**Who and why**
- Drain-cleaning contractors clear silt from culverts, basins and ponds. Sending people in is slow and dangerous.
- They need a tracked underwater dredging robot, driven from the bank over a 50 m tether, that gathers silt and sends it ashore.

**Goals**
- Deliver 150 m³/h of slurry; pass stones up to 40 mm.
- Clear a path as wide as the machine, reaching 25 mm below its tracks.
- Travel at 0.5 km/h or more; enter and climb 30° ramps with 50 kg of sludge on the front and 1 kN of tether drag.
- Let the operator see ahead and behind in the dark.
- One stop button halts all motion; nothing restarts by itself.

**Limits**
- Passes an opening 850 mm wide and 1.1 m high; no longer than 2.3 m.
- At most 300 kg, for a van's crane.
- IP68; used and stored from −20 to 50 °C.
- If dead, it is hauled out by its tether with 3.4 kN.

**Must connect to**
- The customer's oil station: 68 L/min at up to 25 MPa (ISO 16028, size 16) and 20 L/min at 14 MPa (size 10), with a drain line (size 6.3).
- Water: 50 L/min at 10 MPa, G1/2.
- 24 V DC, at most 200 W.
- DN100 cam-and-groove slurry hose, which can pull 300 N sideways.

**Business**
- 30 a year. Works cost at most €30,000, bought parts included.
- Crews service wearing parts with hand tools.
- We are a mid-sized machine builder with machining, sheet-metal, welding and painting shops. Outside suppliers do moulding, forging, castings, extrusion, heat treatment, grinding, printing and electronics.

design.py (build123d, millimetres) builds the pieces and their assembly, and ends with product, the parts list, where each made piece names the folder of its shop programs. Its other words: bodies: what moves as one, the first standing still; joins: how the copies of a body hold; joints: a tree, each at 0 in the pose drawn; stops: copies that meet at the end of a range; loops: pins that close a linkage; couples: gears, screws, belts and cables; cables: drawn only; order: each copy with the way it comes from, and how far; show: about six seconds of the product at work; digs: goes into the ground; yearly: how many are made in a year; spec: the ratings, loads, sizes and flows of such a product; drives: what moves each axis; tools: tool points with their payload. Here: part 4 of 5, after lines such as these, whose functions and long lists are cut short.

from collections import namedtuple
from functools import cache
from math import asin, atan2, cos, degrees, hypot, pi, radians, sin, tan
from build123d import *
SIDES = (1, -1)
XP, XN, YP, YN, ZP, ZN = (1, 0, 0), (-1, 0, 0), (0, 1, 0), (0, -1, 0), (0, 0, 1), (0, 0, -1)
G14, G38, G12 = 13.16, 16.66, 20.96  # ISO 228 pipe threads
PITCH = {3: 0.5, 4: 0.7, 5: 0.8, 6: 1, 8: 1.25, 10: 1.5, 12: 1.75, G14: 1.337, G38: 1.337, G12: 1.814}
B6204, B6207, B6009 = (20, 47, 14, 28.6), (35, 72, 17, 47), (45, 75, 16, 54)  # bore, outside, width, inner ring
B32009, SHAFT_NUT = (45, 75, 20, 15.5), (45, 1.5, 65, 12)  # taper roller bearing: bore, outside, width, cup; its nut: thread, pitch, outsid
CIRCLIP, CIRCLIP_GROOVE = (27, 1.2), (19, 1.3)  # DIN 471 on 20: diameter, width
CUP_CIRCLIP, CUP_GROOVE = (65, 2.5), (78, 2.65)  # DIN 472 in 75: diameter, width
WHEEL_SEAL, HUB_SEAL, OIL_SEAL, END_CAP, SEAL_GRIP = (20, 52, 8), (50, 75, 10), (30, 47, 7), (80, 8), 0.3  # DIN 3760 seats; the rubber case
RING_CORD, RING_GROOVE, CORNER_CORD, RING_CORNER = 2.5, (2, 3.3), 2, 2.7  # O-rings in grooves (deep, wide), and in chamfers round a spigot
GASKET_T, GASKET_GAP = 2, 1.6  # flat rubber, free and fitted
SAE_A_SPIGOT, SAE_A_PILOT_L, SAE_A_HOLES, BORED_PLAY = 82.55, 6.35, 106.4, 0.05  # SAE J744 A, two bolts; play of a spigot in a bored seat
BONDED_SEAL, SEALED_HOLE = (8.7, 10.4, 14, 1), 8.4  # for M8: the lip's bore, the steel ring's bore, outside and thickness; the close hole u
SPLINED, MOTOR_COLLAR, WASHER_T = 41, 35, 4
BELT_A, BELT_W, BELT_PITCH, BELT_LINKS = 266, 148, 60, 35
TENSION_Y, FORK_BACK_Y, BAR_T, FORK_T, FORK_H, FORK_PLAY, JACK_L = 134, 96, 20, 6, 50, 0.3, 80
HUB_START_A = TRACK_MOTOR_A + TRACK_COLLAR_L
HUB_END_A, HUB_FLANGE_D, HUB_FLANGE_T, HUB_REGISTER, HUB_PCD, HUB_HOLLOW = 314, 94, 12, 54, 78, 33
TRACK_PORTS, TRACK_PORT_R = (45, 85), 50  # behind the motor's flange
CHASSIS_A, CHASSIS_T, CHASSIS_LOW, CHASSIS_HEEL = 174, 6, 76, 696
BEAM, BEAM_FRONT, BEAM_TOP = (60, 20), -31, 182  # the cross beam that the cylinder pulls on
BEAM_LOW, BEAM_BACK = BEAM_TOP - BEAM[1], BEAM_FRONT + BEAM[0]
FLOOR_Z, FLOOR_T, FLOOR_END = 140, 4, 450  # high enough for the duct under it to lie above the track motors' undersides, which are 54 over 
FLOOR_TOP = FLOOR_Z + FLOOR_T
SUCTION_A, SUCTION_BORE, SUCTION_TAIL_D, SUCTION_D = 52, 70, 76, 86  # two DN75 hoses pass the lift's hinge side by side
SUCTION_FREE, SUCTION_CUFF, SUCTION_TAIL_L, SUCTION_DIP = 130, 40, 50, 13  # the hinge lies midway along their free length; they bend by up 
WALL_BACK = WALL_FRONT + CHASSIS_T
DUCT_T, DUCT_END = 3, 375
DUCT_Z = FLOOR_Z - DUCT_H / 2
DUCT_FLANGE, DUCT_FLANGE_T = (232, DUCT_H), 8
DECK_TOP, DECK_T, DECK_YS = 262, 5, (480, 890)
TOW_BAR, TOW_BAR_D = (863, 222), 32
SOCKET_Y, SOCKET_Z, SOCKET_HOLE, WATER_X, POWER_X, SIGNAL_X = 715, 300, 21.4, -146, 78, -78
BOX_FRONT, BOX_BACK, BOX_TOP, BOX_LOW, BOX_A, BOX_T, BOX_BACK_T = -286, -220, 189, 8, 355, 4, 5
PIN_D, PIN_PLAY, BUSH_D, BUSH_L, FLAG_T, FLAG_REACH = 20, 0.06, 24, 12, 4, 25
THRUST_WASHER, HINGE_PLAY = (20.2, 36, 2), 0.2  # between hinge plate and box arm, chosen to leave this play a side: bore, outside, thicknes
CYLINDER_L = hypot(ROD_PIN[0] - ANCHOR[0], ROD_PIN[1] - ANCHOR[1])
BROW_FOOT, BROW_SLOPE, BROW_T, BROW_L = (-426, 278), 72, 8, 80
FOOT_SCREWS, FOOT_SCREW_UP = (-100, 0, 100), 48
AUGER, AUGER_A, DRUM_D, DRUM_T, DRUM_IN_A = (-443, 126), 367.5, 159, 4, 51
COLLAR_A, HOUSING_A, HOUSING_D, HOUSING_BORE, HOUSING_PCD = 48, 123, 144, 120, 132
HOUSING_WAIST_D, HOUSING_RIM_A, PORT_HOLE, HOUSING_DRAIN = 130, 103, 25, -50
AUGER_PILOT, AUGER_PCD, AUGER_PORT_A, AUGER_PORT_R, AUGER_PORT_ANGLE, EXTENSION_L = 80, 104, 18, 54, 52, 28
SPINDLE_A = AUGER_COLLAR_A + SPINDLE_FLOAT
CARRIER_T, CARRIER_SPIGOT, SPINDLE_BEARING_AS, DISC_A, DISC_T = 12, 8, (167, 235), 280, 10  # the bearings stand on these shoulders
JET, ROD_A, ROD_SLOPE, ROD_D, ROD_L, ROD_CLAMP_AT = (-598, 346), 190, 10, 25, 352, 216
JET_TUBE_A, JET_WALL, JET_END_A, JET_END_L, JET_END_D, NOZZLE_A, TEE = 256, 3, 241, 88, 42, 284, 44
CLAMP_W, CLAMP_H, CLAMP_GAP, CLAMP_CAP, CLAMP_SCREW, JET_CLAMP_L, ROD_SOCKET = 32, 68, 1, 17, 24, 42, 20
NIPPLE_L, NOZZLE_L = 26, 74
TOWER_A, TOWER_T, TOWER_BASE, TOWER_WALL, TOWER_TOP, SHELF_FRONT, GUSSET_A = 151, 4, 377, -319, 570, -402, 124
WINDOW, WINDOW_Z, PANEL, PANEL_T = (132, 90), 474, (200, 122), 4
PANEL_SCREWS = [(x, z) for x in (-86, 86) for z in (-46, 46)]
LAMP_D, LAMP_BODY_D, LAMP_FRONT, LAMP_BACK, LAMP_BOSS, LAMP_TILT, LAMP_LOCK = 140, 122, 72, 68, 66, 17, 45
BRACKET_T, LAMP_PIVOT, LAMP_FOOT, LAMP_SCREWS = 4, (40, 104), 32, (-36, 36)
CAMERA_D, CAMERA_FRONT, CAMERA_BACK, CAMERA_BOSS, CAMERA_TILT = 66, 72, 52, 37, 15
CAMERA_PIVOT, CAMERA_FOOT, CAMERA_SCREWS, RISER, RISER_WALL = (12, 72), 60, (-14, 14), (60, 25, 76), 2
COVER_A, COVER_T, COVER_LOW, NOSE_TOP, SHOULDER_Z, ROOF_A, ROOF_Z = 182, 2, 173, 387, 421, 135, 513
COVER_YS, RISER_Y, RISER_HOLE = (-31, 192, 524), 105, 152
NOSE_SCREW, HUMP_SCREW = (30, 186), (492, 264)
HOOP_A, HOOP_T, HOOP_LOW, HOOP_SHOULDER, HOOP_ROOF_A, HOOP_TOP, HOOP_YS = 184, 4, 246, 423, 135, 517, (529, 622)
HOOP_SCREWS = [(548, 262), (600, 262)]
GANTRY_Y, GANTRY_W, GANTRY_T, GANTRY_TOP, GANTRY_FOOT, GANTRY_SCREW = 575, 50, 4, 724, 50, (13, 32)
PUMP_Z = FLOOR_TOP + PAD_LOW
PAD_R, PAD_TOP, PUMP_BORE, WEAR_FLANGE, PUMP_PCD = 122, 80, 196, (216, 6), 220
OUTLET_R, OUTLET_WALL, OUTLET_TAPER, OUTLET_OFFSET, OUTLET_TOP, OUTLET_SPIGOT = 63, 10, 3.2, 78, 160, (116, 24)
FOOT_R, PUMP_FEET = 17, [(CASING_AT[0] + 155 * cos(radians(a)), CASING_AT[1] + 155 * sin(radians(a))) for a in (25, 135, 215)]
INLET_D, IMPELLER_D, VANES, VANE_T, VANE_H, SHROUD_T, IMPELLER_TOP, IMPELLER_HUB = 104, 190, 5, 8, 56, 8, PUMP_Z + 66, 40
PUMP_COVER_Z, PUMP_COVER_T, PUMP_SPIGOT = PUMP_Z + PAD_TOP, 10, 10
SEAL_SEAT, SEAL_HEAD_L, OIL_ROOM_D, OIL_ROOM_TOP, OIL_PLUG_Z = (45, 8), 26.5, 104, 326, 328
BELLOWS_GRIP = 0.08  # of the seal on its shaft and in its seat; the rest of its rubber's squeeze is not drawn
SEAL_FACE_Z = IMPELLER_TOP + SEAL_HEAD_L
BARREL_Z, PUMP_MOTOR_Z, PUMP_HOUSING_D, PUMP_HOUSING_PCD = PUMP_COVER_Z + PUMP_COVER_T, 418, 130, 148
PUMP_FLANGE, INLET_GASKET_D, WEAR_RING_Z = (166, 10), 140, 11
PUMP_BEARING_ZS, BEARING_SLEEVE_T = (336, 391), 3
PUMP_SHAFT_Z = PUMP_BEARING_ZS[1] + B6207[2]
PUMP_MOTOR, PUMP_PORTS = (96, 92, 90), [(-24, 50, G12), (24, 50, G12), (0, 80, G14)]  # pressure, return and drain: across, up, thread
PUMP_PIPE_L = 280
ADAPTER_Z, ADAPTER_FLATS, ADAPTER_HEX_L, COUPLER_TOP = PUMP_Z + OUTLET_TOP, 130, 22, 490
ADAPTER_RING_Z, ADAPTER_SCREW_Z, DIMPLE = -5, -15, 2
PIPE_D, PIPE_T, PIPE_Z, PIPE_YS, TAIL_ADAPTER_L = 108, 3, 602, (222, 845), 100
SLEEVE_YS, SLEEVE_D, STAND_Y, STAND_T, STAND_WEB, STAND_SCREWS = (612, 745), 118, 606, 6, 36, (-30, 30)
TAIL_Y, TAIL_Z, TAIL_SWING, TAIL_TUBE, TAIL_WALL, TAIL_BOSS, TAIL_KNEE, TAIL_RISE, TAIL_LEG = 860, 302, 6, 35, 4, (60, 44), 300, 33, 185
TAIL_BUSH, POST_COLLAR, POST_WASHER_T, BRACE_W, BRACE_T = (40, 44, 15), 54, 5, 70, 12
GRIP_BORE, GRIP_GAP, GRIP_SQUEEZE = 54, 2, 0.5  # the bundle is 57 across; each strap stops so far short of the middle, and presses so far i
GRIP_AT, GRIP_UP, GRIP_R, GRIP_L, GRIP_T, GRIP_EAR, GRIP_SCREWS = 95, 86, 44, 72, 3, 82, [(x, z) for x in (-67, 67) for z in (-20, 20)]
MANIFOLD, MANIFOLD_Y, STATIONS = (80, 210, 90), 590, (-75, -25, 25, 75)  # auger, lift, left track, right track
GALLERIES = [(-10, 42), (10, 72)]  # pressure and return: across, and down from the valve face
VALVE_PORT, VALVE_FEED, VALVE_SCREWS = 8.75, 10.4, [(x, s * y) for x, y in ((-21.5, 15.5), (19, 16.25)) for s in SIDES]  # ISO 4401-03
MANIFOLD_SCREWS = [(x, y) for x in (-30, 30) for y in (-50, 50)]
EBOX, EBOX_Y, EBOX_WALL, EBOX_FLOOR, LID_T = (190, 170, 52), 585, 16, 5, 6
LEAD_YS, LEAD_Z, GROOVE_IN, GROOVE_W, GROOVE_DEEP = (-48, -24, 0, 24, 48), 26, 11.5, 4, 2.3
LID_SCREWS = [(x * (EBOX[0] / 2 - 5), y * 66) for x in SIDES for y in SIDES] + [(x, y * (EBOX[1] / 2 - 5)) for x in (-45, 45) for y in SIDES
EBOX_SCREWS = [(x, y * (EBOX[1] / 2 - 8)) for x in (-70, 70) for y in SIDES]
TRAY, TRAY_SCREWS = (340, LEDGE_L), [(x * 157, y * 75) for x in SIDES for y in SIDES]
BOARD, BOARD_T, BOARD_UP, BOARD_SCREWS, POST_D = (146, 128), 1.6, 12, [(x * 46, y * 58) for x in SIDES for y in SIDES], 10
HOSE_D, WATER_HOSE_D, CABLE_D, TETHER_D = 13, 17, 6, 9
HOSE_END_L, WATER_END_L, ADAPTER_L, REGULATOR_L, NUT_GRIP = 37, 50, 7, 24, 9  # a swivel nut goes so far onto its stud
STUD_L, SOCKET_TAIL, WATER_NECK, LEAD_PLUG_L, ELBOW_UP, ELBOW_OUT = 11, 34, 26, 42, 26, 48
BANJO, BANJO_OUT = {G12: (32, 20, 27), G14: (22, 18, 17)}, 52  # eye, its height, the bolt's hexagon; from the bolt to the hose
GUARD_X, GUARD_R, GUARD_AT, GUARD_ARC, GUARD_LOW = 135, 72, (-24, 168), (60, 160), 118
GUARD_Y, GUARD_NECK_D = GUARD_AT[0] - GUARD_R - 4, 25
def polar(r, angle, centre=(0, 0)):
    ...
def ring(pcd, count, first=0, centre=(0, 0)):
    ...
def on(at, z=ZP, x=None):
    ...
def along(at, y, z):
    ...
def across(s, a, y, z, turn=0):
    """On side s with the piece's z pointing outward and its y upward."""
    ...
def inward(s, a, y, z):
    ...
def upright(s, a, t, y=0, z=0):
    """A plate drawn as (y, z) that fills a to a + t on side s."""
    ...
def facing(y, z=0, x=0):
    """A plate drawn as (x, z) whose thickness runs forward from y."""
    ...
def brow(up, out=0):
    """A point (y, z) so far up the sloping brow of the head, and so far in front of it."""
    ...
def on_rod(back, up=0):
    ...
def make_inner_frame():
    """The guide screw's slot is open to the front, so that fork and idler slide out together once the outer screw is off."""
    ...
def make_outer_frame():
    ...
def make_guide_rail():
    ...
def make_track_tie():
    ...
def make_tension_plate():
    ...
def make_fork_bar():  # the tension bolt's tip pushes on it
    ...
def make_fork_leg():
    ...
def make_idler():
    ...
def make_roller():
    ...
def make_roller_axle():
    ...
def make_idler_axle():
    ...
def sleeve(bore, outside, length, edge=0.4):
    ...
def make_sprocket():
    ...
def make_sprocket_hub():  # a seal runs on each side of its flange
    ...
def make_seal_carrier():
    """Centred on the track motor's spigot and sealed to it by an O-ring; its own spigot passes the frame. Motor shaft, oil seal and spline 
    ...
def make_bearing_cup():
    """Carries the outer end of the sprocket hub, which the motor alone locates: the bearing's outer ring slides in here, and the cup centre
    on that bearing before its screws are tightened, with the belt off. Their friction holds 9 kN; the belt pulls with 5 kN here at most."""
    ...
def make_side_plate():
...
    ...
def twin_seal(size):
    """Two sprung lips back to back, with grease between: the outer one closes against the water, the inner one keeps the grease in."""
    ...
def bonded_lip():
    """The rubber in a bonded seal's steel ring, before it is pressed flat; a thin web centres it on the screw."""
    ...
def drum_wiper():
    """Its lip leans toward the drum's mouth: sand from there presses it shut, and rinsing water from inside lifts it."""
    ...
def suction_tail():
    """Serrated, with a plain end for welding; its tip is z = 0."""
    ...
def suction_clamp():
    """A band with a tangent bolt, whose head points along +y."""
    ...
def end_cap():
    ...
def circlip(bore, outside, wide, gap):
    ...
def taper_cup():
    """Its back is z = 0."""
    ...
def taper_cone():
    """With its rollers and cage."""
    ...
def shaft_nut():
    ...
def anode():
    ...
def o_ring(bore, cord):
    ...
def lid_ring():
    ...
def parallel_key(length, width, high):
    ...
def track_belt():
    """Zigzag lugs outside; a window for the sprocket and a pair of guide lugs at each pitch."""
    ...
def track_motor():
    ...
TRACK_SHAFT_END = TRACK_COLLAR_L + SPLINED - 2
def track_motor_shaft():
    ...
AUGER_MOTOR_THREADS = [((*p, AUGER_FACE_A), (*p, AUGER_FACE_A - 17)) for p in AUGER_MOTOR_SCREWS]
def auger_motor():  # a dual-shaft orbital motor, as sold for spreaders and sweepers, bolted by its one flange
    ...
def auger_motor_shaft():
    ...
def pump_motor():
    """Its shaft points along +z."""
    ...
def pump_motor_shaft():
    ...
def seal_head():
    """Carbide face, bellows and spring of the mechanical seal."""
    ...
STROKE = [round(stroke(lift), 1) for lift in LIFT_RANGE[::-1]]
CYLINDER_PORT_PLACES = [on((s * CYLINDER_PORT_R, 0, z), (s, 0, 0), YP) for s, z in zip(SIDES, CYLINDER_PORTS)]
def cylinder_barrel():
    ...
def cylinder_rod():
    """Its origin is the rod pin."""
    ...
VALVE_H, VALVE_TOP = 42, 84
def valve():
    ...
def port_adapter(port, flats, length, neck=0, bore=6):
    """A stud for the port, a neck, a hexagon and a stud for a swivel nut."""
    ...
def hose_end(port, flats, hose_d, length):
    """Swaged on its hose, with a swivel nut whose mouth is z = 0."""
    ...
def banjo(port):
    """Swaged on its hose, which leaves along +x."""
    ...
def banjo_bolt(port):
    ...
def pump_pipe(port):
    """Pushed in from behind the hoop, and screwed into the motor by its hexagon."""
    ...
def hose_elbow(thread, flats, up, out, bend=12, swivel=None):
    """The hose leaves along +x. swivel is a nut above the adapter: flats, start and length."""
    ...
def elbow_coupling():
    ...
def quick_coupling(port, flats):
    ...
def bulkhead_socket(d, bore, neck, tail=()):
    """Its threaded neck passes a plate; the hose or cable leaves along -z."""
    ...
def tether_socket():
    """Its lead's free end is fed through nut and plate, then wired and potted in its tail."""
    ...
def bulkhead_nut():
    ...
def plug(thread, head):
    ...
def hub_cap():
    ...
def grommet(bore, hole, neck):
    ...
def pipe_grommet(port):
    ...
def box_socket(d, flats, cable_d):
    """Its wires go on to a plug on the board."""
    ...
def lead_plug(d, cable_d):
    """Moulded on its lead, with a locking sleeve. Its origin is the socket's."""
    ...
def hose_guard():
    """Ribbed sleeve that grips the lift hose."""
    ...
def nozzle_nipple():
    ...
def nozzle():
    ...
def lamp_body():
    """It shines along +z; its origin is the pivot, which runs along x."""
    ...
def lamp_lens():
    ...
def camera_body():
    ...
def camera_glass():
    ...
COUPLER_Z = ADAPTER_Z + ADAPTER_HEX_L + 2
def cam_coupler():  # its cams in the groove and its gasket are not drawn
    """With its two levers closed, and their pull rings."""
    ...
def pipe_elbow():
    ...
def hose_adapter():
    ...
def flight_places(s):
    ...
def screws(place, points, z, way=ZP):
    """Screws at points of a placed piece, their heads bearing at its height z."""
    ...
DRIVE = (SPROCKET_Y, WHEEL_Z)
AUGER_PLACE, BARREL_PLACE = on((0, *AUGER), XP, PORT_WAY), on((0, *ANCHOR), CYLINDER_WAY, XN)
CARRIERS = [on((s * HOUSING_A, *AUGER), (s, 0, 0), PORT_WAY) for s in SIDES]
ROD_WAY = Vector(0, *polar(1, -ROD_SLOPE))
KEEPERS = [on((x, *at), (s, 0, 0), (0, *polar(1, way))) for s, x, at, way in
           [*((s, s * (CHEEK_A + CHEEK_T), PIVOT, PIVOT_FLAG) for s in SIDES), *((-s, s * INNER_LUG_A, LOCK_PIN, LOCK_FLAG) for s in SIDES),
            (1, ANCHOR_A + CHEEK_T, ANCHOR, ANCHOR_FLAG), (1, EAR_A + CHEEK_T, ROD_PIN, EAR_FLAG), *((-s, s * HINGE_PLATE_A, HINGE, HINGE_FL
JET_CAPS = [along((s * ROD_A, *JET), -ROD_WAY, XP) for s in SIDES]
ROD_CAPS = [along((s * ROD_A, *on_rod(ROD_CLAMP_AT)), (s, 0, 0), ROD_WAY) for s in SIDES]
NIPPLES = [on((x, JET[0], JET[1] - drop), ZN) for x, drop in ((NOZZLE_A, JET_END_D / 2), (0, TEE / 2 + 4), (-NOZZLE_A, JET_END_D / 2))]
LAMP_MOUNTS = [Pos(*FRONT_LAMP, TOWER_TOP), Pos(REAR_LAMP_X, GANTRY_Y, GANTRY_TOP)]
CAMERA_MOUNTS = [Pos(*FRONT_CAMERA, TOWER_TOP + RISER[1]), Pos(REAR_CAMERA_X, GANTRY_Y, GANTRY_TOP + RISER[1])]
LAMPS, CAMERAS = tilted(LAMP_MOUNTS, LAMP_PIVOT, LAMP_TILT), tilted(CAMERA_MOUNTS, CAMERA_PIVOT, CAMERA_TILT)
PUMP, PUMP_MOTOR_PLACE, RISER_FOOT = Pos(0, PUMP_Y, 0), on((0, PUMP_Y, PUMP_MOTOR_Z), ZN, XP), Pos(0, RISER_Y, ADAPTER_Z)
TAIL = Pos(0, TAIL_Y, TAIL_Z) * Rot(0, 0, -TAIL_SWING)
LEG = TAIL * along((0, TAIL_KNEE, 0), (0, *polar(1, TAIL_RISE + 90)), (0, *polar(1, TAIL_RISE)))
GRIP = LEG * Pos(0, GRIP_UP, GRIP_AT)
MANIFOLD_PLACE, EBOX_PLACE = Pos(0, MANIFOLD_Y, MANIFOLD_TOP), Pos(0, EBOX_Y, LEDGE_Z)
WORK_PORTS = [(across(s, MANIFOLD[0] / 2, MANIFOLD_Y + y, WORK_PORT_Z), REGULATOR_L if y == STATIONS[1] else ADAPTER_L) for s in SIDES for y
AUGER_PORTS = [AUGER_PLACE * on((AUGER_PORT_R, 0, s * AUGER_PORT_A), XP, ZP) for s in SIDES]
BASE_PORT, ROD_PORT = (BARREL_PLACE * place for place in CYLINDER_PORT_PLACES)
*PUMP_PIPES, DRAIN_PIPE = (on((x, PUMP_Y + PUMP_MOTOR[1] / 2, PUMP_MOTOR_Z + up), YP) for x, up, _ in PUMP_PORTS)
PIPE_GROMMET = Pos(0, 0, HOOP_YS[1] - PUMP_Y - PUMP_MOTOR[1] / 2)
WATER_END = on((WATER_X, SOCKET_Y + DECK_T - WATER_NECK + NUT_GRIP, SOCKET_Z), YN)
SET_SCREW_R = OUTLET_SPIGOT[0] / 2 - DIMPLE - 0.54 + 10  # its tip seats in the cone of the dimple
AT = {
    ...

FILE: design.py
    "Port bush": [p * Pos(0, 0, HOUSING_BORE / 2 + 2 - AUGER_PORT_R) for p in AUGER_PORTS],
    "Auger bearing": [way(s, a, *AUGER) for s in SIDES for way, a in zip((inward, across), SPINDLE_BEARING_AS)],
    "Spindle nut": [inward(s, SPINDLE_BEARING_AS[0] - B32009[2], *AUGER) for s in SIDES],
    "Auger spindle": [on((s * SPINDLE_A, *AUGER), (s, 0, 0), YP) for s in SIDES],
    "Shaft washer": [across(s, HUB_START_A + SPLINED, *DRIVE) for s in SIDES] + [PUMP * on((0, 0, IMPELLER_TOP - IMPELLER_HUB), ZN)],
    "Hub cap": [across(s, DISC_A + DISC_T + 6, *AUGER) for s in SIDES] + [across(s, HUB_END_A, *DRIVE) for s in SIDES],
    "Drum": [across(s, DRUM_IN_A, *AUGER) for s in SIDES],
    "Drum disc": [across(s, DISC_A, *AUGER) for s in SIDES],
    "Drum screw": [p for s in SIDES for p in screws(across(s, DISC_A, *AUGER), ring(HUB_PCD, 6), DISC_T)],
    "Flight sector": [p for s in SIDES for p in flight_places(s)],

    "Jet end": [across(s, JET_END_A, *JET) for s in SIDES],
    "Jet plug": [across(s, JET_END_A + JET_END_L, *JET) for s in SIDES],
    "Nozzle nipple": NIPPLES,
    "Nozzle": [p * Pos(0, 0, NIPPLE_L) for p in NIPPLES],
    "Jet clamp": [along((s * ROD_A, *JET), ROD_WAY, XP) for s in SIDES],
    "Jet rod": [on((s * ROD_A, *on_rod(JET_CLAMP_L - ROD_SOCKET)), ROD_WAY) for s in SIDES],
    "Rod saddle": [along((s * ROD_A, *on_rod(ROD_CLAMP_AT)), (-s, 0, 0), ROD_WAY) for s in SIDES],
    "Clamp cap": JET_CAPS + ROD_CAPS,
    "Clamp screw": [c * on((s * CLAMP_SCREW, CLAMP_CAP, 0), YP) for c in JET_CAPS + ROD_CAPS for s in SIDES],

    "Tower gusset": [upright(s, GUSSET_A, TOWER_T) for s in SIDES],
    "Tower bolt": [on((x, *brow(FOOT_SCREW_UP, TOWER_T + 1.6)), BROW_OUT) for x in FOOT_SCREWS],
    "Tower washer": [on((x, *brow(FOOT_SCREW_UP, TOWER_T)), BROW_OUT) for x in FOOT_SCREWS],
    "Panel screw": [on((x, TOWER_WALL - TOWER_T, WINDOW_Z + z), YN) for x, z in PANEL_SCREWS],
    "Panel nut": [on((x, TOWER_WALL + PANEL_T, WINDOW_Z + z), YP) for x, z in PANEL_SCREWS],
    "Lamp": LAMPS,
    "Lamp lens": [p * Pos(0, 0, LAMP_FRONT - 10) for p in LAMPS],
    "Camera": CAMERAS,
    "Camera glass": [p * Pos(0, 0, CAMERA_FRONT - 7) for p in CAMERAS],
    "Lamp bracket": LAMP_MOUNTS,
    "Lamp foot screw": [m * Pos(x, 0, BRACKET_T) for m in LAMP_MOUNTS for x in LAMP_SCREWS],
    "Lamp pivot screw": [p * on((s * (LAMP_BOSS + BRACKET_T), 0, 0), (s, 0, 0)) for p in LAMPS for s in SIDES],
    "Camera bracket": CAMERA_MOUNTS,
    "Camera riser": [m * on((-RISER[2] / 2, 0, -RISER[1] / 2), XP, YP) for m in CAMERA_MOUNTS],
    "Riser spacer": [m * Pos(0, y, RISER_WALL - RISER[1]) for m in CAMERA_MOUNTS for y in CAMERA_SCREWS],
    "Camera foot screw": [m * Pos(0, y, BRACKET_T) for m in CAMERA_MOUNTS for y in CAMERA_SCREWS],
    "Camera pivot screw": [p * on((s * (CAMERA_BOSS + BRACKET_T), 0, 0), (s, 0, 0)) for p in CAMERAS for s in SIDES],
    "Mount nut": [on((*p, TOWER_TOP - TOWER_T), ZN) for p in LAMP_POINTS + CAMERA_POINTS] + [on((*p, GANTRY_TOP - GANTRY_T), ZN) for p in GANTRY_POINTS],

    "Nose screw": [across(s, COVER_A, *NOSE_SCREW) for s in SIDES],
    "Cover screw": [across(s, COVER_A, *HUMP_SCREW) for s in SIDES],
    "Hoop screw": [across(s, HOOP_A, *p) for s in SIDES for p in HOOP_SCREWS],
    "Hoop nut": [on(at - way * HOOP_T, -way) for at, way in GANTRY_SEATS] + [on((x, STAND_Y, HOOP_TOP - HOOP_T), ZN) for x in STAND_SCREWS],
    "Gantry screw": [on(at + way * GANTRY_T, way) for at, way in GANTRY_SEATS],
    "Grommet": [Pos(*p, HOOP_TOP) for p in HOOP_CABLES],
    "Stand screw": [Pos(x, STAND_Y, HOOP_TOP + STAND_T) for x in STAND_SCREWS],

    "Pump foot screw": screws(PUMP, PUMP_FEET, FLOOR_Z, ZN),
    "Pump cover screw": screws(PUMP, ring(PUMP_PCD, 6), BARREL_Z),
    "Pump housing screw": screws(PUMP, ring(PUMP_HOUSING_PCD, 4, 45), BARREL_Z + PUMP_FLANGE[1]),
    "Volute ring": [PUMP * Pos(0, 0, z) for z in (PUMP_COVER_Z + SPIGOT_RING_Z, FLOOR_TOP + WEAR_RING_Z)],
    "Pump motor screw": screws(PUMP, ring(SAE_A_HOLES, 2), PUMP_MOTOR_Z + 12),
    "Pump bearing": [PUMP * on((0, 0, PUMP_BEARING_ZS[0] + B6207[2]), ZN), PUMP * Pos(0, 0, PUMP_BEARING_ZS[1])],
    "Pump pipe": PUMP_PIPES,
    "Pipe grommet": [p * PIPE_GROMMET for p in PUMP_PIPES],
    "Pump line coupling": [p * Pos(0, 0, PUMP_PIPE_L) for p in PUMP_PIPES],
    "Adapter screw": [RISER_FOOT * on((*polar(SET_SCREW_R, a), ADAPTER_SCREW_Z), (*polar(1, a), 0)) for a in ADAPTER_SCREWS],
    "Port plug": [PUMP * on((PUMP_HOUSING_D / 2, 0, OIL_PLUG_Z), XP)] + [MANIFOLD_PLACE * on((x, -MANIFOLD[1] / 2, -down), YN) for x, down in GALLERIES]
    + [AUGER_PLACE * on(Vector(DRAIN_WAY) * DRUM_D / 2, DRAIN_WAY)],

    "Tail stop": [Pos(0, TAIL_Y, DECK_TOP - POST_ROOT) * place for place in STOP_PLACES],
    "Tail bush": [TAIL * on((0, 0, s * (TAIL_BOSS[1] / 2 - TAIL_BUSH[2])), (0, 0, s)) for s in SIDES],
    "Grip saddle": [GRIP * Pos(0, 0, s * 24) for s in SIDES],
    "Grip strap": [GRIP * Rot(0, 0, 180), GRIP],
    "Tether sleeve": [GRIP * Rot(0, 0, 180), GRIP],
    "Grip screw": [GRIP * on((x, GRIP_GAP + GRIP_T, z), YP) for x, z in GRIP_SCREWS],
    "Grip nut": [GRIP * on((x, -GRIP_GAP - GRIP_T, z), YN) for x, z in GRIP_SCREWS],

    "Valve": [MANIFOLD_PLACE * Pos(0, y, 0) for y in STATIONS],
    "Valve screw": [p for y in STATIONS for p in screws(MANIFOLD_PLACE * Pos(0, y, 0), VALVE_SCREWS, VALVE_H)],
    "Manifold screw": screws(Pos(0, MANIFOLD_Y, 0), MANIFOLD_SCREWS, DECK_TOP - DECK_T, ZN),
    "Valve line coupling": [MANIFOLD_PLACE * on((x, MANIFOLD[1] / 2, -down), YP, (2 * x, 0, 55)) for x, down in GALLERIES],  # they lean apart, clear of the tail
    "Port adapter": [p for p, length in WORK_PORTS if length == ADAPTER_L] + [BASE_PORT],
    "Flow regulator": [p for p, length in WORK_PORTS if length == REGULATOR_L],
    "Hose end": [p * Pos(0, 0, length + STUD_L - NUT_GRIP) for p, length in (*WORK_PORTS, *((p, EXTENSION_L + ADAPTER_L) for p in AUGER_PORTS), (BASE_PORT, ADAPTER_L))],
    "Anode": [MANIFOLD_PLACE * on(MANIFOLD_ANODE, XP), EBOX_PLACE * on(EBOX_ANODE, YP), PUMP * on((PUMP_HOUSING_D / 2, 0, BARREL_Z + PUMP_ANODE_Z), XP)],
    "Lead socket": [EBOX_PLACE * across(s, EBOX[0] / 2, y, LEAD_Z) for s, y, d in LEADS if d == 12],
    "Supply socket": [EBOX_PLACE * across(1, EBOX[0] / 2, LEAD_YS[4], LEAD_Z)],
    "Signal socket": [EBOX_PLACE * across(-1, EBOX[0] / 2, LEAD_YS[4], LEAD_Z)],
    "Board screw": screws(EBOX_PLACE, BOARD_SCREWS, BOARD_UP + BOARD_T),
    "Lid screw": screws(EBOX_PLACE, LID_SCREWS, EBOX[2] + LID_T),
    "Box foot screw": screws(EBOX_PLACE, EBOX_SCREWS, -FLOOR_T, ZN),
    "Tray screw": screws(EBOX_PLACE, TRAY_SCREWS, -FLOOR_T, ZN),
    "Tray nut": screws(EBOX_PLACE, TRAY_SCREWS, FLOOR_T),
}
AT["Shaft screw"] = [p * Pos(0, 0, WASHER_T) for p in AT["Shaft washer"]]
AT["Screw seal ring"] = AT["Screw seal"]
AT["Lead plug"], AT["Supply plug"], AT["Signal plug"] = AT["Lead socket"], AT["Supply socket"], AT["Signal socket"]
JET_ELBOW = on((0, JET[0], JET[1] + TEE / 2 + 4), ZP, (*polar(1, 105), 0))


def every(name, piece):
    return [place * piece for place in AT[name]]


if __name__ == "__main__":
    assembly = Compound(children=[
        *every("Chassis side", make_chassis_side()),  # Chassis side
        *every("Track nut", nut(10)),  # Track nut
        Pos(0, BEAM_FRONT + BEAM[0] / 2, BEAM_LOW) * make_cross_beam(),  # Cross beam-1
        *every("Beam gusset", make_beam_gusset()),  # Beam gusset
        upright(1, -CHASSIS_T / 2, CHASSIS_T) * make_runner(),  # Runner-1
        *every("Hinge plate", make_hinge_plate()),  # Hinge plate
        facing(BEAM_FRONT) * make_bulkhead(),  # Bulkhead-1

        Pos(GUARD_X, GUARD_Y, GUARD_LOW - DECK_T) * make_hose_bracket(),  # Hose bracket-1
        *every("Bulkhead washer", flat_ring(8.4, 16, 1.6)),  # Bulkhead washer
        *every("Bulkhead bolt", hex_bolt(8, 14)),  # Bulkhead bolt
        facing(WALL_BACK) * make_duct_wall(),  # Duct wall-1
        *every("Suction tail", suction_tail()),  # Suction tail
        *every("Suction cuff", flat_ring(SUCTION_TAIL_D - 0.6, SUCTION_D, SUCTION_CUFF)),  # Suction cuff
        *every("Suction clamp", suction_clamp()),  # Suction clamp
        Pos(0, 0, FLOOR_Z) * make_floor(),  # Floor-1
        *every("Tray ledge", make_tray_ledge()),  # Tray ledge
        facing(DUCT_END, FLOOR_Z) * make_keel(),  # Keel-1
        facing(DUCT_END + DUCT_FLANGE_T, DUCT_Z) * make_keel_flange(),  # Keel flange-1
        facing(KEEL_END_Y + (GASKET_T - GASKET_GAP) / 2, DUCT_Z) * make_duct_gasket(),  # Duct gasket-1
        facing(KEEL_END_Y + CHASSIS_T, DUCT_Z) * make_keel_end(),  # Keel end-1
        *every("Duct screw", cap_screw(8, 16)),  # Duct screw
        Pos(0, 0, DECK_TOP - DECK_T) * make_deck(),  # Deck-1
        Pos(0, TAIL_Y, DECK_TOP - POST_ROOT) * make_tail_brace(),  # Tail brace-1
        *every("Tray nut", nut(6)),  # Tray nut
        *every("Socket plate", make_socket_plate()),  # Socket plate
        *every("Anchor lug", make_anchor_lug()),  # Anchor lug
        Pos(0, TAIL_Y, DECK_TOP) * make_tail_post(),  # Tail post-1
        *every("Tail stop", make_tail_stop()),  # Tail stop
        on((-CHASSIS_A, *TOW_BAR), XP) * make_tow_bar(),  # Tow bar-1
        *every("Tow bar washer", flat_ring(10.5, 30, 2.5)),  # Tow bar washer
        *every("Tow bar screw", cap_screw(10, 25)),  # Tow bar screw

        *every("Inner frame", make_inner_frame()),  # Inner frame
        *every("Outer frame", make_outer_frame()),  # Outer frame
        *every("Track tie", make_track_tie()),  # Track tie
        *every("Tension plate", make_tension_plate()),  # Tension plate
        *every("Guide rail", make_guide_rail()),  # Guide rail
        *every("Fork bar", make_fork_bar()),  # Fork bar
        *every("Fork leg", make_fork_leg()),  # Fork leg
        *every("Tension bolt", hex_bolt(12, JACK_L)),  # Tension bolt
        *every("Tension nut", nut(12)),  # Tension nut
        *every("Idler", make_idler()),  # Idler
        *every("Idler", make_idler_axle()),  # Idler axle
        *every("Guide screw", cap_screw(10, 20)),  # Guide screw
        *every("Idler screw", cap_screw(10, 30)),  # Idler screw
        *every("Roller", make_roller()),  # Roller
        *every("Roller", make_roller_axle()),  # Roller axle
        *every("Roller screw", cap_screw(10, 25)),  # Roller screw
        *every("Wheel bearing", inner_ring(B6204)),  # Wheel bearing inner
        *every("Wheel bearing", outer_ring(B6204)),  # Wheel bearing outer
        *every("Wheel circlip", circlip(CIRCLIP_GROOVE[0], *CIRCLIP, gap=2)),  # Wheel circlip
        *every("Wheel seal", twin_seal(WHEEL_SEAL)),  # Wheel seal
        *every("Sprocket", make_sprocket()),  # Sprocket
        *every("Sprocket hub", make_sprocket_hub()),  # Sprocket hub
        *every("Sprocket screw", cap_screw(8, 25)),  # Sprocket screw
        *every("Bearing cup", make_bearing_cup()),  # Bearing cup
        *every("Cup screw", cap_screw(8, 14)),  # Cup screw
        *every("Hub bearing", inner_ring(B6009)),  # Hub bearing inner
        *every("Hub bearing", outer_ring(B6009)),  # Hub bearing outer
        *every("Cup circlip", circlip(CUP_CIRCLIP[0], CUP_GROOVE[0], CUP_CIRCLIP[1], gap=16)),  # Cup circlip
        *every("Hub seal", twin_seal(HUB_SEAL)),  # Hub seal
        *every("End cap", end_cap()),  # End cap
        *every("Seal carrier", make_seal_carrier()),  # Seal carrier
        *every("Track motor", track_motor()),  # Track motor
        *every("Track motor shaft", track_motor_shaft()),  # Track motor shaft
        *every("Track motor screw", cap_screw(12, 50)),  # Track motor screw
        *every("Track motor nut", lock_nut(12)),  # Track motor nut
        *every("Motor banjo", banjo(G12)),  # Motor banjo
        *every("Motor banjo bolt", banjo_bolt(G12)),  # Motor banjo bolt
        *every("Track belt", track_belt()),  # Track belt
        *every("Side plate", make_side_plate()),  # Side plate
        *every("Plate boss", make_plate_boss()),  # Plate boss
        *every("Plate screw", cap_screw(8, 20)),  # Plate screw
        *every("Name plate", make_name_plate()),  # Name plate
        *every("Name plate screw", button_screw(4, 8)),  # Name plate screw
        *every("Lifting lug", make_lifting_lug()),  # Lifting lug
        *every("Lug screw", hex_bolt(8, 25)),  # Lug screw
        *every("Lug nut", nut(8)),  # Lug nut
        *every("Track bolt", cap_screw(10, 25)),  # Track bolt

        Location() * make_box_front(),  # Box front-1
        facing(BOX_BACK) * make_box_back(),  # Box back-1
        *every("Box end", make_box_end()),  # Box end
        Location() * make_box_shoe(),  # Box shoe-1
        *every("Shoe screw", cap_screw(8, 16)),  # Shoe screw
        *every("Shoe nut", nut(8)),  # Shoe nut
        *every("Grate bar", make_grate_bar()),  # Grate bar
        *every("Box arm", make_box_arm()),  # Box arm
        *every("Box gusset", make_box_gusset()),  # Box gusset
        *every("Box outlet", make_box_outlet()),  # Box outlet
        *every("Pivot lug", make_pivot_lug()),  # Pivot lug
        *every("Bush", bush(PIN_D, BUSH_D, BUSH_L)),  # Bush
        *every("Thrust washer", flat_ring(*THRUST_WASHER)),  # Thrust washer

        Location() * make_hood(),  # Hood-1
        *every("Cheek", make_cheek()),  # Cheek
        *every("Inner lug", make_inner_lug()),  # Inner lug
        *every("Ear", make_ear()),  # Ear
        on((0, *brow(0, -BROW_T)), BROW_OUT, XP) * make_brow(),  # Brow-1
        *every("Pivot pin", make_pivot_pin()),  # Pivot pin
        KEEPERS[5] * make_rod_pin(),  # Rod pin-1
        *every("Lift pin", make_lift_pin()),  # Lift pin
        *every("Pin keeper", make_pin_keeper()),  # Pin keeper
        *every("Keeper screw", cap_screw(6, 12)),  # Keeper screw
        *every("Keeper bolt", hex_bolt(6, 12)),  # Keeper bolt
        BARREL_PLACE * cylinder_barrel(),  # Cylinder barrel-1
        BARREL_PLACE * Pos(0, 0, CYLINDER_L) * cylinder_rod(),  # Cylinder rod-1
        ROD_PORT * banjo(G14),  # Cylinder banjo-1
        ROD_PORT * Pos(0, 0, BANJO[G14][1]) * banjo_bolt(G14),  # Cylinder banjo bolt-1
        Location() * hose_guard(),  # Hose guard-1

        AUGER_PLACE * make_auger_housing(),  # Auger housing-1
        AUGER_PLACE * auger_motor(),  # Auger motor-1
        on((0, *AUGER), XP, YP) * auger_motor_shaft(),  # Auger motor shaft-1
        CARRIERS[0] * make_motor_carrier(),  # Motor carrier-1
        CARRIERS[1] * make_bearing_carrier(),  # Bearing carrier-1
        *every("Carrier ring", o_ring(116, RING_CORD)),  # Carrier ring
        *every("Carrier screw", cap_screw(6, 22)),  # Carrier screw
        *every("Auger motor screw", cap_screw(8, 35)),  # Auger motor screw
        *every("Screw seal", bonded_lip()),  # Screw seal
        *every("Screw seal ring", flat_ring(*BONDED_SEAL[1:])),  # Screw seal ring
        *every("Drum wiper", drum_wiper()),  # Drum wiper
        *every("Port bush", sleeve(17.4, PORT_HOLE + 1.6, 16, 0.8)),  # Port bush
        *every("Port extension", port_adapter(G14, 19, EXTENSION_L + ADAPTER_L, EXTENSION_L)),  # Port extension
        *every("Auger bearing", taper_cone()),  # Auger bearing inner
        *every("Auger bearing", taper_cup()),  # Auger bearing outer
        *every("Spindle nut", shaft_nut()),  # Spindle nut
        *every("Auger spindle", make_auger_spindle()),  # Auger spindle
        *every("Shaft washer", make_shaft_washer()),  # Shaft washer
        *every("Shaft screw", cap_screw(8, 20)),  # Shaft screw
        *every("Hub cap", hub_cap()),  # Hub cap
        *every("Drum", make_drum()),  # Drum
        *every("Drum disc", make_drum_disc()),  # Drum disc
        *every("Drum screw", cap_screw(8, 20)),  # Drum screw
        *every("Flight sector", make_flight_sector()),  # Flight sector

        on((-JET_TUBE_A, *JET), XP, YP) * make_jet_tube(),  # Jet tube-1
        on((-TEE / 2, *JET), XP, YP) * make_jet_tee(),  # Jet tee-1
        *every("Jet end", make_jet_end()),  # Jet end
        *every("Jet plug", plug(G38, 28)),  # Jet plug
        *every("Nozzle nipple", nozzle_nipple()),  # Nozzle nipple
        *every("Nozzle", nozzle()),  # Nozzle
        JET_ELBOW * hose_elbow(G14, 19, 70, 62, 28, (27, 12, 18)),  # Jet elbow-1
        *every("Jet clamp", make_jet_clamp()),  # Jet clamp
        *every("Jet rod", make_jet_rod()),  # Jet rod
        *every("Rod saddle", make_rod_saddle()),  # Rod saddle
        *every("Clamp cap", make_clamp_cap()),  # Clamp cap
        *every("Clamp screw", cap_screw(8, 30)),  # Clamp screw

        Location() * make_tower(),  # Tower-1
        *every("Tower gusset", make_tower_gusset()),  # Tower gusset
        *every("Tower washer", flat_ring(8.4, 16, 1.6)),  # Tower washer
        *every("Tower bolt", hex_bolt(8, 14)),  # Tower bolt
        facing(TOWER_WALL + PANEL_T, WINDOW_Z) * make_window_panel(),  # Window panel-1
        *every("Panel screw", button_screw(5, 16)),  # Panel screw
        *every("Panel nut", lock_nut(5)),  # Panel nut
        *every("Lamp bracket", make_lamp_bracket()),  # Lamp bracket
        *every("Lamp foot screw", cap_screw(6, 16)),  # Lamp foot screw
        *every("Lamp", lamp_body()),  # Lamp
        *every("Lamp lens", lamp_lens()),  # Lamp lens
        *every("Lamp pivot screw", cap_screw(8, 14)),  # Lamp pivot screw
        *every("Camera riser", make_camera_riser()),  # Camera riser
        *every("Riser spacer", make_riser_spacer()),  # Riser spacer
        *every("Camera bracket", make_camera_bracket()),  # Camera bracket
        *every("Camera foot screw", cap_screw(6, 45)),  # Camera foot screw
        *every("Camera", camera_body()),  # Camera
        *every("Camera glass", camera_glass()),  # Camera glass
        *every("Camera pivot screw", cap_screw(6, 12)),  # Camera pivot screw
        *every("Mount nut", lock_nut(6)),  # Mount nut

        Location() * make_cover(),  # Cover-1
        Location() * make_cover_roof(),  # Cover roof-1
        facing(COVER_YS[1] + COVER_T) * make_cover_step(),  # Cover step-1
        *every("Nose screw", hex_bolt(6, 8)),  # Nose screw
        Location() * make_hoop(),  # Hoop-1
        *every("Grommet", grommet(CABLE_D, GROMMET_D, HOOP_T)),  # Grommet
        *every("Cover screw", cap_screw(6, 8)),  # Cover screw
        *every("Hoop screw", cap_screw(6, 10)),  # Hoop screw
        facing(HOOP_YS[1]) * make_coupling_plate(),  # Coupling plate-1
        Location() * make_gantry(),  # Gantry-1
        *every("Gantry screw", button_screw(6, 16)),  # Gantry screw
        *every("Hoop nut", nut(6)),  # Hoop nut

        PUMP * Pos(0, 0, PUMP_Z) * make_volute(),  # Volute-1
        PUMP * Pos(0, 0, FLOOR_TOP) * make_wear_plate(),  # Wear plate-1
        PUMP * Pos(0, 0, FLOOR_TOP - (GASKET_T - GASKET_GAP) / 2) * make_inlet_gasket(),  # Inlet gasket-1
        *every("Pump foot screw", cap_screw(10, 20)),  # Pump foot screw
        PUMP * Pos(0, 0, IMPELLER_TOP) * make_impeller(),  # Impeller-1
        PUMP * Pos(0, 0, IMPELLER_TOP) * make_pump_shaft(),  # Pump shaft-1
        PUMP * on((KEY_SEAT[3], 0, IMPELLER_TOP + KEY_SEAT[0]), XP, ZP) * parallel_key(32, 8, 7),  # Impeller key-1
        PUMP * Pos(0, 0, PUMP_COVER_Z) * make_pump_cover(),  # Pump cover-1
        *every("Volute ring", o_ring(192, RING_CORD)),  # Volute ring
        PUMP * Pos(0, 0, PUMP_COVER_Z + BOSS_RING_Z) * o_ring(100, RING_CORD),  # Oil room ring-1
        *every("Pump cover screw", cap_screw(8, 20)),  # Pump cover screw
        PUMP * Pos(0, 0, SEAL_FACE_Z) * flat_ring(32, SEAL_SEAT[0] + BELLOWS_GRIP, SEAL_SEAT[1]),  # Seal seat-1
        PUMP * on((0, 0, SEAL_FACE_Z), ZN) * seal_head(),  # Seal head-1
        PUMP * Pos(0, 0, OIL_ROOM_TOP) * lip_seal(OIL_SEAL),  # Oil seal-1
        PUMP * Pos(0, 0, BARREL_Z) * make_pump_housing(),  # Pump housing-1
        *every("Pump housing screw", cap_screw(8, 20)),  # Pump housing screw
        *every("Pump bearing", inner_ring(B6207)),  # Pump bearing inner
        *every("Pump bearing", outer_ring(B6207)),  # Pump bearing outer
        PUMP * Pos(0, 0, PUMP_SHAFT_Z) * make_bearing_sleeve(),  # Bearing sleeve-1
        *every("Motor ring", o_ring(82, CORNER_CORD)),  # Motor ring
        PUMP_MOTOR_PLACE * pump_motor(),  # Pump motor-1
        PUMP_MOTOR_PLACE * pump_motor_shaft(),  # Pump motor shaft-1
        *every("Pump motor screw", cap_screw(10, 30)),  # Pump motor screw
        *every("Pump pipe", pump_pipe(G12)),  # Pump pipe
        *every("Pipe grommet", pipe_grommet(G12)),  # Pipe grommet
        *every("Pump line coupling", quick_coupling(G12, 32)),  # Pump line coupling
        DRAIN_PIPE * pump_pipe(G14),  # Drain pipe-1
        DRAIN_PIPE * PIPE_GROMMET * pipe_grommet(G14),  # Drain grommet-1
        DRAIN_PIPE * Pos(0, 0, PUMP_PIPE_L) * quick_coupling(G14, 24),  # Drain coupling-1
        *every("Port plug", plug(G14, 18)),  # Port plug

        RISER_FOOT * Pos(0, 0, ADAPTER_RING_Z) * o_ring(OUTLET_SPIGOT[0], RING_CORD),  # Riser ring-1
        RISER_FOOT * make_riser_adapter(),  # Riser adapter-1
        *every("Adapter screw", set_screw(6, 10)),  # Adapter screw
        Pos(0, RISER_Y, COUPLER_Z) * cam_coupler(),  # Cam coupler-1
        Pos(0, RISER_Y, COUPLER_TOP) * pipe_elbow(),  # Pipe elbow-1
        on((0, PIPE_YS[0], PIPE_Z), YP) * make_pipe(),  # Pipe-1
        on((0, SLEEVE_YS[0], PIPE_Z), YP) * make_pipe_sleeve(),  # Pipe sleeve-1
        on((0, PIPE_YS[1], PIPE_Z), YP) * hose_adapter(),  # Hose adapter-1
        Pos(0, STAND_Y, HOOP_TOP) * Rot(0, 0, 180) * make_pipe_stand(),  # Pipe stand-1
        *every("Stand screw", hex_bolt(6, 16)),  # Stand screw

        TAIL * Pos(0, 0, -TAIL_BOSS[1] / 2) * make_tail_boss(),  # Tail boss-1
        *every("Tail bush", bush(*TAIL_BUSH)),  # Tail bush
        Pos(0, TAIL_Y, DECK_TOP + POST_TOP) * make_post_washer(),  # Post washer-1
        Pos(0, TAIL_Y, DECK_TOP + POST_TOP + POST_WASHER_T) * cap_screw(8, 20),  # Post screw-1
        TAIL * along((0, TAIL_KNEE, 0), ZP, YN) * make_tail_arm(),  # Tail arm-1
        LEG * make_tail_leg(),  # Tail leg-1
        LEG * along((0, 0, TAIL_LEG), ZP, XP) * make_tail_eye(),  # Tail eye-1
        *every("Grip saddle", make_grip_saddle()),  # Grip saddle
        *every("Grip strap", make_grip_strap()),  # Grip strap
        *every("Tether sleeve", make_tether_sleeve()),  # Tether sleeve
        *every("Grip screw", cap_screw(6, 20)),  # Grip screw
        *every("Grip nut", lock_nut(6)),  # Grip nut

        MANIFOLD_PLACE * make_manifold(),  # Manifold-1
        *every("Manifold screw", cap_screw(8, 20)),  # Manifold screw
        *every("Valve", valve()),  # Valve
        *every("Valve screw", cap_screw(5, 50)),  # Valve screw
        *every("Valve line coupling", elbow_coupling()),  # Valve line coupling
        *every("Port adapter", port_adapter(G14, 19, ADAPTER_L)),  # Port adapter
        *every("Flow regulator", port_adapter(G14, 22, REGULATOR_L)),  # Flow regulator
        *every("Hose end", hose_end(G14, 19, HOSE_D, HOSE_END_L)),  # Hose end
        *every("Anode", anode()),  # Anode
        on((WATER_X, SOCKET_Y + DECK_T, SOCKET_Z), YP) * bulkhead_socket(30, 12, WATER_NECK),  # Water socket-1
        WATER_END * hose_end(G12, 27, WATER_HOSE_D, WATER_END_L),  # Water hose end-1
        on((POWER_X, SOCKET_Y + DECK_T, SOCKET_Z), YP) * tether_socket(),  # Tether socket-1
        on((SIGNAL_X, SOCKET_Y + DECK_T, SOCKET_Z), YP) * tether_socket(),  # Tether signal socket-1
        *every("Socket nut", bulkhead_nut()),  # Socket nut
        EBOX_PLACE * make_electronics_box(),  # Electronics box-1
        EBOX_PLACE * Pos(0, 0, BOARD_UP) * make_control_board(),  # Control board-1
        *every("Board screw", cap_screw(3, 6)),  # Board screw
        EBOX_PLACE * Pos(0, 0, EBOX[2] - GROOVE_DEEP / 2) * lid_ring(),  # Lid ring-1
        EBOX_PLACE * Pos(0, 0, EBOX[2]) * make_electronics_lid(),  # Electronics lid-1
        *every("Lid screw", cap_screw(5, 16)),  # Lid screw
        *every("Lead socket", box_socket(12, 17, CABLE_D)),  # Lead socket
        *every("Lead plug", lead_plug(12, CABLE_D)),  # Lead plug
        *every("Supply socket", box_socket(16, 20, TETHER_D)),  # Supply socket
        *every("Supply plug", lead_plug(16, TETHER_D)),  # Supply plug
        *every("Signal socket", box_socket(16, 20, TETHER_D)),  # Signal socket
        *every("Signal plug", lead_plug(16, TETHER_D)),  # Signal plug
        EBOX_PLACE * Pos(0, 0, -FLOOR_T) * make_tray(),  # Tray-1
        *every("Tray screw", cap_screw(6, 14)),  # Tray screw
        *every("Box foot screw", cap_screw(6, 16)),  # Box foot screw
    ])


# ---------------------------------------------------------------- the product

STEEL, ALUMINIUM, RED, BLACK, GREY = "stainless steel 304", "aluminium 6061-T6", "#e03a14 paint", "black rubber", "#9a9da0 rubber"
SHAFT_STEEL = "stainless steel 420"  # bar sold quenched and tempered, yield 500 MPa


def made(*names, material=STEEL, finish="stainless steel"):
    return {name: {"folder": name.lower().replace(" ", "_"), "material": material, "finish": finish} for name in names}


def standard(code, *names):
    return {name: {"bought": code, "finish": "stainless steel"} for name in names}


def unit(code, name, grams, material=STEEL, finish="stainless steel", threads=()):
    return {name: {"bought": code, "material": material, "finish": finish, "grams": grams, **({"threads": list(threads)} if threads else {})}}


def thread(d, start, end, male=False, pitch=None):
    return {"male": male, "d": d, "pitch": pitch or PITCH[d], "from": list(start), "to": list(end)}


def stem(d):
    return [thread(d, (0, 0, 0), (0, 0, -STUD_L), True)]


def studs(d, length):
    return [*stem(d), thread(d, (0, 0, length), (0, 0, length + STUD_L), True)]


def socket_threads(d):
    return [thread(d, (0, 0, 0), (0, 0, -8), True, 1.5), thread(d, (0, 0, 5), (0, 0, 17), True, 1.5)]


def n(name, *numbers):
    """Copies of a piece: those with these numbers, or all."""
    return [f"{name}-{k}" for k in numbers or range(1, len(AT.get(name, [0])) + 1)]


def of(*names):
    return [copy for name in names for copy in n(name)]


def half(name, s):
    """The numbers of the copies on side s."""
    count = len(AT[name]) // 2
    return range(1, count + 1) if s > 0 else range(count + 1, 2 * count + 1)


def put(copies, way=None, travel=60, **more):
    return {"put": copies if isinstance(copies, list) else [copies], **({"from": list(way), "travel": travel} if way else {}), **more}


def fit(name, numbers=None, travel=40):
    """Copies that go in along their own z, one step for each direction."""
    ways = {}
    for k in numbers or range(1, len(AT[name]) + 1):
        ways.setdefault(tuple(round(v, 5) + 0.0 for v in AT[name][k - 1].z_axis.direction), []).append(f"{name}-{k}")
    return [put(copies, way, travel) for way, copies in ways.items()]


def group(name, *steps):
    return {"group": name, "steps": [s for step in steps for s in (step if isinstance(step, list) else [step])]}


def joined(kind, first, others):
    return [[first, other, kind] for other in others]


def pairs(kind, firsts, seconds):
    return [[a, b, kind] for a, b in zip(firsts, seconds)]


def bearing(name, k):
    return [f"{name} inner-{k}", f"{name} outer-{k}"]


def hinge(name, carrier, at, axis=XP, **more):
    return {"name": name, "type": "hinge", "on": carrier, "moves": name, "at": list(at), "axis": list(axis), **more}


def way_of(place, way=ZP):
    return tuple((place * Pos(*way)).position - place.position)


def point(place, *at):
    return tuple((place * Pos(*at)).position)


def route(d, corners, finish=BLACK, bend=3.25):
    """A hose or cable along straight runs with round corners, bend diameters in radius. A name among the corners is the body that carries those after it."""
    body, points = "frame", []
    for corner in corners:
        if isinstance(corner, str):
            body = corner
        else:
            points.append((body, Vector(corner)))
    ways = [(b[1] - a[1]).normalized() for a, b in zip(points, points[1:])]
    through = [(*points[0], ways[0])]
    for (body, at), before, after in zip(points[1:], ways, ways[1:]):
        reach = bend * d * tan(radians(before.get_angle(after)) / 2)
        through += [(body, at - before * reach, before), (body, at + after * reach, after)]
    through.append((*points[-1], ways[-1]))
    return {"d": d, "finish": finish, "through": [[body, [round(v, 1) for v in at], [round(v, 3) for v in way]] for body, at, way in through]}


TRACK_MOTOR = "orbital hydraulic motor 200 mL/r, SAE A flange, 1 1/4 in splined shaft with 14 teeth"
AUGER_MOTOR = "dual-shaft orbital hydraulic motor 315 mL/r, one flange, two 1 1/4 in splined shaft ends"
GEAR_MOTOR = "hydraulic gear motor 32 mL/r, 25 MPa, SAE A flange, 3/4 in splined shaft with 11 teeth, with case drain and overrun check valve"
CYLINDER = f"hydraulic cylinder 40/20 x {STROKE[1] - STROKE[0]:.0f}, stainless, with load-holding valve"

LAMP, CAMERA, NOZZLE = "LED floodlight 24 V 24 W IP68", "underwater camera 2 MP 24 V 4 W IP68 with visor", "rotary jet nozzle G1/4, 17 L/min"
SHAFT_SEAL = "mechanical seal 30 mm, silicon carbide faces, NBR bellows"
TAPER_BEARING = "taper roller bearing 32009, greased"
SCREW_SEAL = "self-centring bonded seal M8, 8.7 x 14 x 1, stainless ring with NBR lip"

PIECES = {
    **made("Chassis side", "Cross beam", "Beam gusset", "Runner", "Hinge plate", "Bulkhead", "Hose bracket", "Duct wall", "Floor", "Tray ledge", "Keel", "Keel flange", "Keel end", "Deck", "Socket plate", "Anchor lug",
           "Tail brace", "Tail post", "Tail stop", "Tow bar", "Inner frame", "Outer frame", "Track tie", "Tension plate", "Guide rail", "Fork bar", "Fork leg", "Sprocket", "Bearing cup", "Seal carrier",
           "Side plate", "Plate boss", "Name plate", "Lifting lug", "Box front", "Box back", "Box end", "Box shoe", "Grate bar", "Box arm", "Box gusset", "Box outlet",
           "Pivot lug", "Hood", "Cheek", "Inner lug", "Ear", "Brow", "Pivot pin", "Rod pin", "Lift pin", "Pin keeper",
           "Auger housing", "Motor carrier", "Bearing carrier", "Shaft washer", "Drum", "Drum disc", "Flight sector",
           "Jet tube", "Jet tee", "Jet end", "Jet clamp", "Jet rod", "Rod saddle", "Clamp cap", "Tower", "Tower gusset", "Lamp bracket", "Camera riser", "Riser spacer", "Camera bracket",
           "Cover", "Cover roof", "Cover step", "Hoop", "Coupling plate", "Gantry", "Pump cover", "Bearing sleeve", "Tray",
           "Riser adapter", "Pipe", "Pipe sleeve", "Pipe stand", "Tail boss", "Post washer", "Tail arm", "Tail leg", "Tail eye", "Grip saddle", "Grip strap"),
    **made("Idler axle", "Roller axle", "Sprocket hub", "Auger spindle", "Pump shaft", "Impeller", "Wear plate", material=SHAFT_STEEL),
    **made("Idler", "Roller", "Window panel", material="acetal (POM)", finish="black plastic"),
    **made("Tether sleeve", material="rubber NBR", finish="#1670d8 rubber"),
    **made("Duct gasket", "Inlet gasket", material="rubber NBR", finish=BLACK),
    **made("Volute", material="cast iron", finish=RED),
    **made("Pump housing", material=ALUMINIUM, finish=RED),
    **made("Manifold", "Electronics box", "Electronics lid", material=ALUMINIUM, finish="anodised aluminium"),
    **made("Control board", material="FR4", finish="green plastic"),

    # A4-70. Threads without a lock nut go in with medium threadlocker, which also keeps them from galling; pipe threads take bonded seals or sealant, which are not drawn
    **standard("ISO4762 M3x6", "Board screw"), **standard("ISO4762 M5x16", "Lid screw"), **standard("ISO4762 M5x50", "Valve screw"),
    **standard("ISO4762 M6x8", "Cover screw"), **standard("ISO4762 M6x10", "Hoop screw"), **standard("ISO4762 M6x12", "Keeper screw", "Camera pivot screw"),
    **standard("ISO4762 M6x14", "Tray screw"), **standard("ISO4762 M6x16", "Lamp foot screw", "Box foot screw"), **standard("ISO4762 M6x20", "Grip screw"),
    **standard("ISO4762 M6x22", "Carrier screw"), **standard("ISO4762 M6x45", "Camera foot screw"),
    **standard("ISO4762 M8x14", "Lamp pivot screw", "Cup screw"), **standard("ISO4762 M8x16", "Duct screw", "Shoe screw"),
    **standard("ISO4762 M8x20", "Shaft screw", "Post screw", "Pump cover screw", "Pump housing screw", "Manifold screw", "Plate screw", "Drum screw"), **standard("ISO4762 M8x25", "Sprocket screw"),
    **standard("ISO4762 M8x30", "Clamp screw"), **standard("ISO4762 M8x35", "Auger motor screw"), **standard("ISO4026 M6x10", "Adapter screw"),
    **standard("ISO4762 M10x20", "Pump foot screw", "Guide screw"),
    **standard("ISO4762 M10x25", "Tow bar screw", "Roller screw", "Track bolt"), **standard("ISO4762 M10x30", "Idler screw", "Pump motor screw"), **standard("ISO4762 M12x50", "Track motor screw"),
    **standard("ISO7380 M4x8", "Name plate screw"), **standard("ISO7380 M5x16", "Panel screw"), **standard("ISO7380 M6x16", "Gantry screw"),
    **standard("ISO4017 M6x8", "Nose screw"), **standard("ISO4017 M6x12", "Keeper bolt"), **standard("ISO4017 M6x16", "Stand screw"),
    **standard("ISO4017 M8x14", "Tower bolt", "Bulkhead bolt"), **standard("ISO4017 M8x25", "Lug screw"), **standard(f"ISO4017 M12x{JACK_L}", "Tension bolt"),
    **standard("ISO4032 M6", "Tray nut", "Hoop nut"), **standard("ISO4032 M8", "Shoe nut", "Lug nut"), **standard("ISO4032 M10", "Track nut"), **standard("ISO4032 M12", "Tension nut"),
    **standard("ISO7040 M5", "Panel nut"), **standard("ISO7040 M6", "Mount nut", "Grip nut"), **standard("ISO7040 M12", "Track motor nut"),
    **standard("ISO7089 M8", "Tower washer", "Bulkhead washer"), **unit("large washer ISO 7093 10.5 x 30, A2", "Tow bar washer", 12),

    **unit("stainless ball bearing S6204-2RS C3", "Wheel bearing inner", 30), **unit("stainless ball bearing S6204-2RS C3", "Wheel bearing outer", 75),
    **unit("stainless ball bearing S6009-2RS", "Hub bearing inner", 80), **unit("stainless ball bearing S6009-2RS", "Hub bearing outer", 165),
    **unit("stainless ball bearing S6207-2RS", "Pump bearing inner", 95), **unit("stainless ball bearing S6207-2RS", "Pump bearing outer", 195),
    **unit(TAPER_BEARING, "Auger bearing inner", 225, "bearing steel 100Cr6", "steel"), **unit(TAPER_BEARING, "Auger bearing outer", 110, "bearing steel 100Cr6", "steel"),
    **unit("self-locking shaft nut M45 x 1.5", "Spindle nut", 135, threads=[thread(SHAFT_NUT[0], (0, 0, 0), (0, 0, SHAFT_NUT[3]), pitch=SHAFT_NUT[1])]),
    **unit("circlip DIN 471 20 x 1.2, stainless", "Wheel circlip", 2, "stainless spring steel 301"), **unit("circlip DIN 472 75 x 2.5, stainless", "Cup circlip", 19, "stainless spring steel 301"),
    **unit("twin-lip shaft seal 20 x 52 x 8, lips back to back, stainless springs, NBR", "Wheel seal", 20, "rubber NBR", BLACK),
    **unit("twin-lip shaft seal 50 x 75 x 10, lips back to back, stainless springs, NBR", "Hub seal", 36, "rubber NBR", BLACK),
    **unit("shaft seal DIN 3760 30 x 47 x 7, NBR", "Oil seal", 12, "rubber NBR", BLACK), **unit("sealing end cap 80 x 8, NBR", "End cap", 45, "rubber NBR", BLACK),
    **unit(SHAFT_SEAL, "Seal seat", 30), **unit(SHAFT_SEAL, "Seal head", 70),
    **unit(SCREW_SEAL, "Screw seal", 0.1, "rubber NBR", BLACK), **unit(SCREW_SEAL, "Screw seal ring", 0.6), **unit("wiper ring with an outside lip, for a 150 bore, NBR", "Drum wiper", 22, "rubber NBR", BLACK),
    # Each suction hose is one piece: its two cuffs stand here, with half its weight each, and the length between them, which bends, among the cables. It is sprung off its tails to be renewed.
    **unit(f"corrugated suction hose DN75 x {SUCTION_FREE + 2 * SUCTION_CUFF} with wire helix and soft cuffs, full vacuum, bend radius 230", "Suction cuff", 230, "rubber NR", GREY),
    **unit("serrated hose tail DN75, weld end", "Suction tail", 240), **unit("heavy hose clamp 80 to 85 with bolt", "Suction clamp", 115),
    **unit("O-ring 192 x 2.5, NBR", "Volute ring", 4, "rubber NBR", BLACK), **unit("O-ring 100 x 2.5, NBR", "Oil room ring", 2, "rubber NBR", BLACK), **unit("O-ring 190 x 3, NBR", "Lid ring", 5, "rubber NBR", BLACK),
    **unit("O-ring 116 x 2.5, NBR", "Riser ring", 2, "rubber NBR", BLACK), **unit("O-ring 82 x 2, NBR", "Motor ring", 1, "rubber NBR", BLACK), **unit("O-ring 116 x 2.5, NBR", "Carrier ring", 2, "rubber NBR", BLACK),
    **unit("bronze bush 20 x 24 x 12", "Bush", 14, "phosphor bronze", "bronze"), **unit("bronze bush 40 x 44 x 15", "Tail bush", 35, "phosphor bronze", "bronze"),
    **unit("bronze thrust washer 20 x 36 x 2", "Thrust washer", 12, "phosphor bronze", "bronze"),
    **unit("parallel key DIN 6885 A 8 x 7 x 32", "Impeller key", 13, SHAFT_STEEL),
    **unit(f"rubber track {BELT_W} x {BELT_PITCH} x {BELT_LINKS} links, steel corded", "Track belt", 7000, "rubber NR", "#4b4d50 rubber"),
    **unit(TRACK_MOTOR, "Track motor", 6100, "cast iron", "black paint", [thread(G12, (0, TRACK_PORT_R, -z), (0, TRACK_PORT_R - 16, -z)) for z in TRACK_PORTS]),
    **unit(TRACK_MOTOR, "Track motor shaft", 800, "alloy steel 42CrMo4", "steel", [thread(8, (0, 0, TRACK_SHAFT_END), (0, 0, TRACK_SHAFT_END - 20))]),
    **unit(AUGER_MOTOR, "Auger motor", 9350, "cast iron", "black paint",
           [thread(8, a, b) for a, b in AUGER_MOTOR_THREADS] + [thread(G14, (AUGER_PORT_R, 0, s * AUGER_PORT_A), (AUGER_PORT_R - 14, 0, s * AUGER_PORT_A)) for s in SIDES]),
    **unit(AUGER_MOTOR, "Auger motor shaft", 2350, "alloy steel 42CrMo4", "steel"),
    **unit(GEAR_MOTOR, "Pump motor", 4760, "cast iron", RED, [thread(port, (x, -PUMP_MOTOR[1] / 2, -up), (x, 14 - PUMP_MOTOR[1] / 2, -up)) for x, up, port in PUMP_PORTS]),
    **unit(GEAR_MOTOR, "Pump motor shaft", 240, "alloy steel 42CrMo4", "steel"),
    **unit(CYLINDER, "Cylinder barrel", 1200, finish="black paint", threads=[thread(G14, point(port, 0, 0, 0), point(port, 0, 0, -12)) for port in CYLINDER_PORT_PLACES]),
    **unit(CYLINDER, "Cylinder rod", 700, finish="#d42a22 paint"),
    **unit("proportional valve 4/3 ISO 4401-03, 8 L/min, spring centred, closed ports, 24 V 30 W potted coils IP68", "Valve", 1950, "cast iron", "#27406e paint"),
    **unit("port adapter G1/4 with 60 degree cone", "Port adapter", 30, threads=studs(G14, ADAPTER_L)),
    **unit("long port adapter G1/4 with 60 degree cone", "Port extension", 80, threads=studs(G14, EXTENSION_L + ADAPTER_L)),
    **unit("pressure-compensated flow regulator G1/4, 1 L/min, free return", "Flow regulator", 85, threads=studs(G14, REGULATOR_L)),
    **unit("swaged hose end DN6 with swivel nut G1/4", "Hose end", 50, threads=[thread(G14, (0, 0, 0), (0, 0, NUT_GRIP))]),
    **unit("swaged hose end DN10 with swivel nut G1/2", "Water hose end", 120, threads=[thread(G12, (0, 0, 0), (0, 0, NUT_GRIP))]),
    **unit("swaged hose elbow DN10 with swivel nut, on its G1/4 adapter", "Jet elbow", 260, threads=stem(G14)),
    **unit("swaged banjo DN6 for G1/2", "Motor banjo", 110), **unit("banjo bolt G1/2", "Motor banjo bolt", 75, threads=[thread(G12, (0, 0, -BANJO[G12][1] + 2), (0, 0, -BANJO[G12][1] - STUD_L), True)]),
    **unit("swaged banjo DN6 for G1/4", "Cylinder banjo", 70), **unit("banjo bolt G1/4", "Cylinder banjo bolt", 35, threads=[thread(G14, (0, 0, -BANJO[G14][1] + 2), (0, 0, -BANJO[G14][1] - STUD_L), True)]),
    **unit(f"port extension pipe G1/2 x {PUMP_PIPE_L}, 25 MPa", "Pump pipe", 500, threads=studs(G12, PUMP_PIPE_L)), **unit(f"port extension pipe G1/4 x {PUMP_PIPE_L}", "Drain pipe", 250, threads=studs(G14, PUMP_PIPE_L)),
    **unit("quick coupling ISO 16028 size 16, G1/2", "Pump line coupling", 260, threads=[thread(G12, (0, 0, 0), (0, 0, STUD_L + 3))]),
    **unit("quick coupling ISO 16028 size 6.3, G1/4", "Drain coupling", 140, threads=[thread(G14, (0, 0, 0), (0, 0, STUD_L + 3))]),
    **unit("quick coupling ISO 16028 size 10 on a swivel elbow G1/4", "Valve line coupling", 220, threads=stem(G14)),
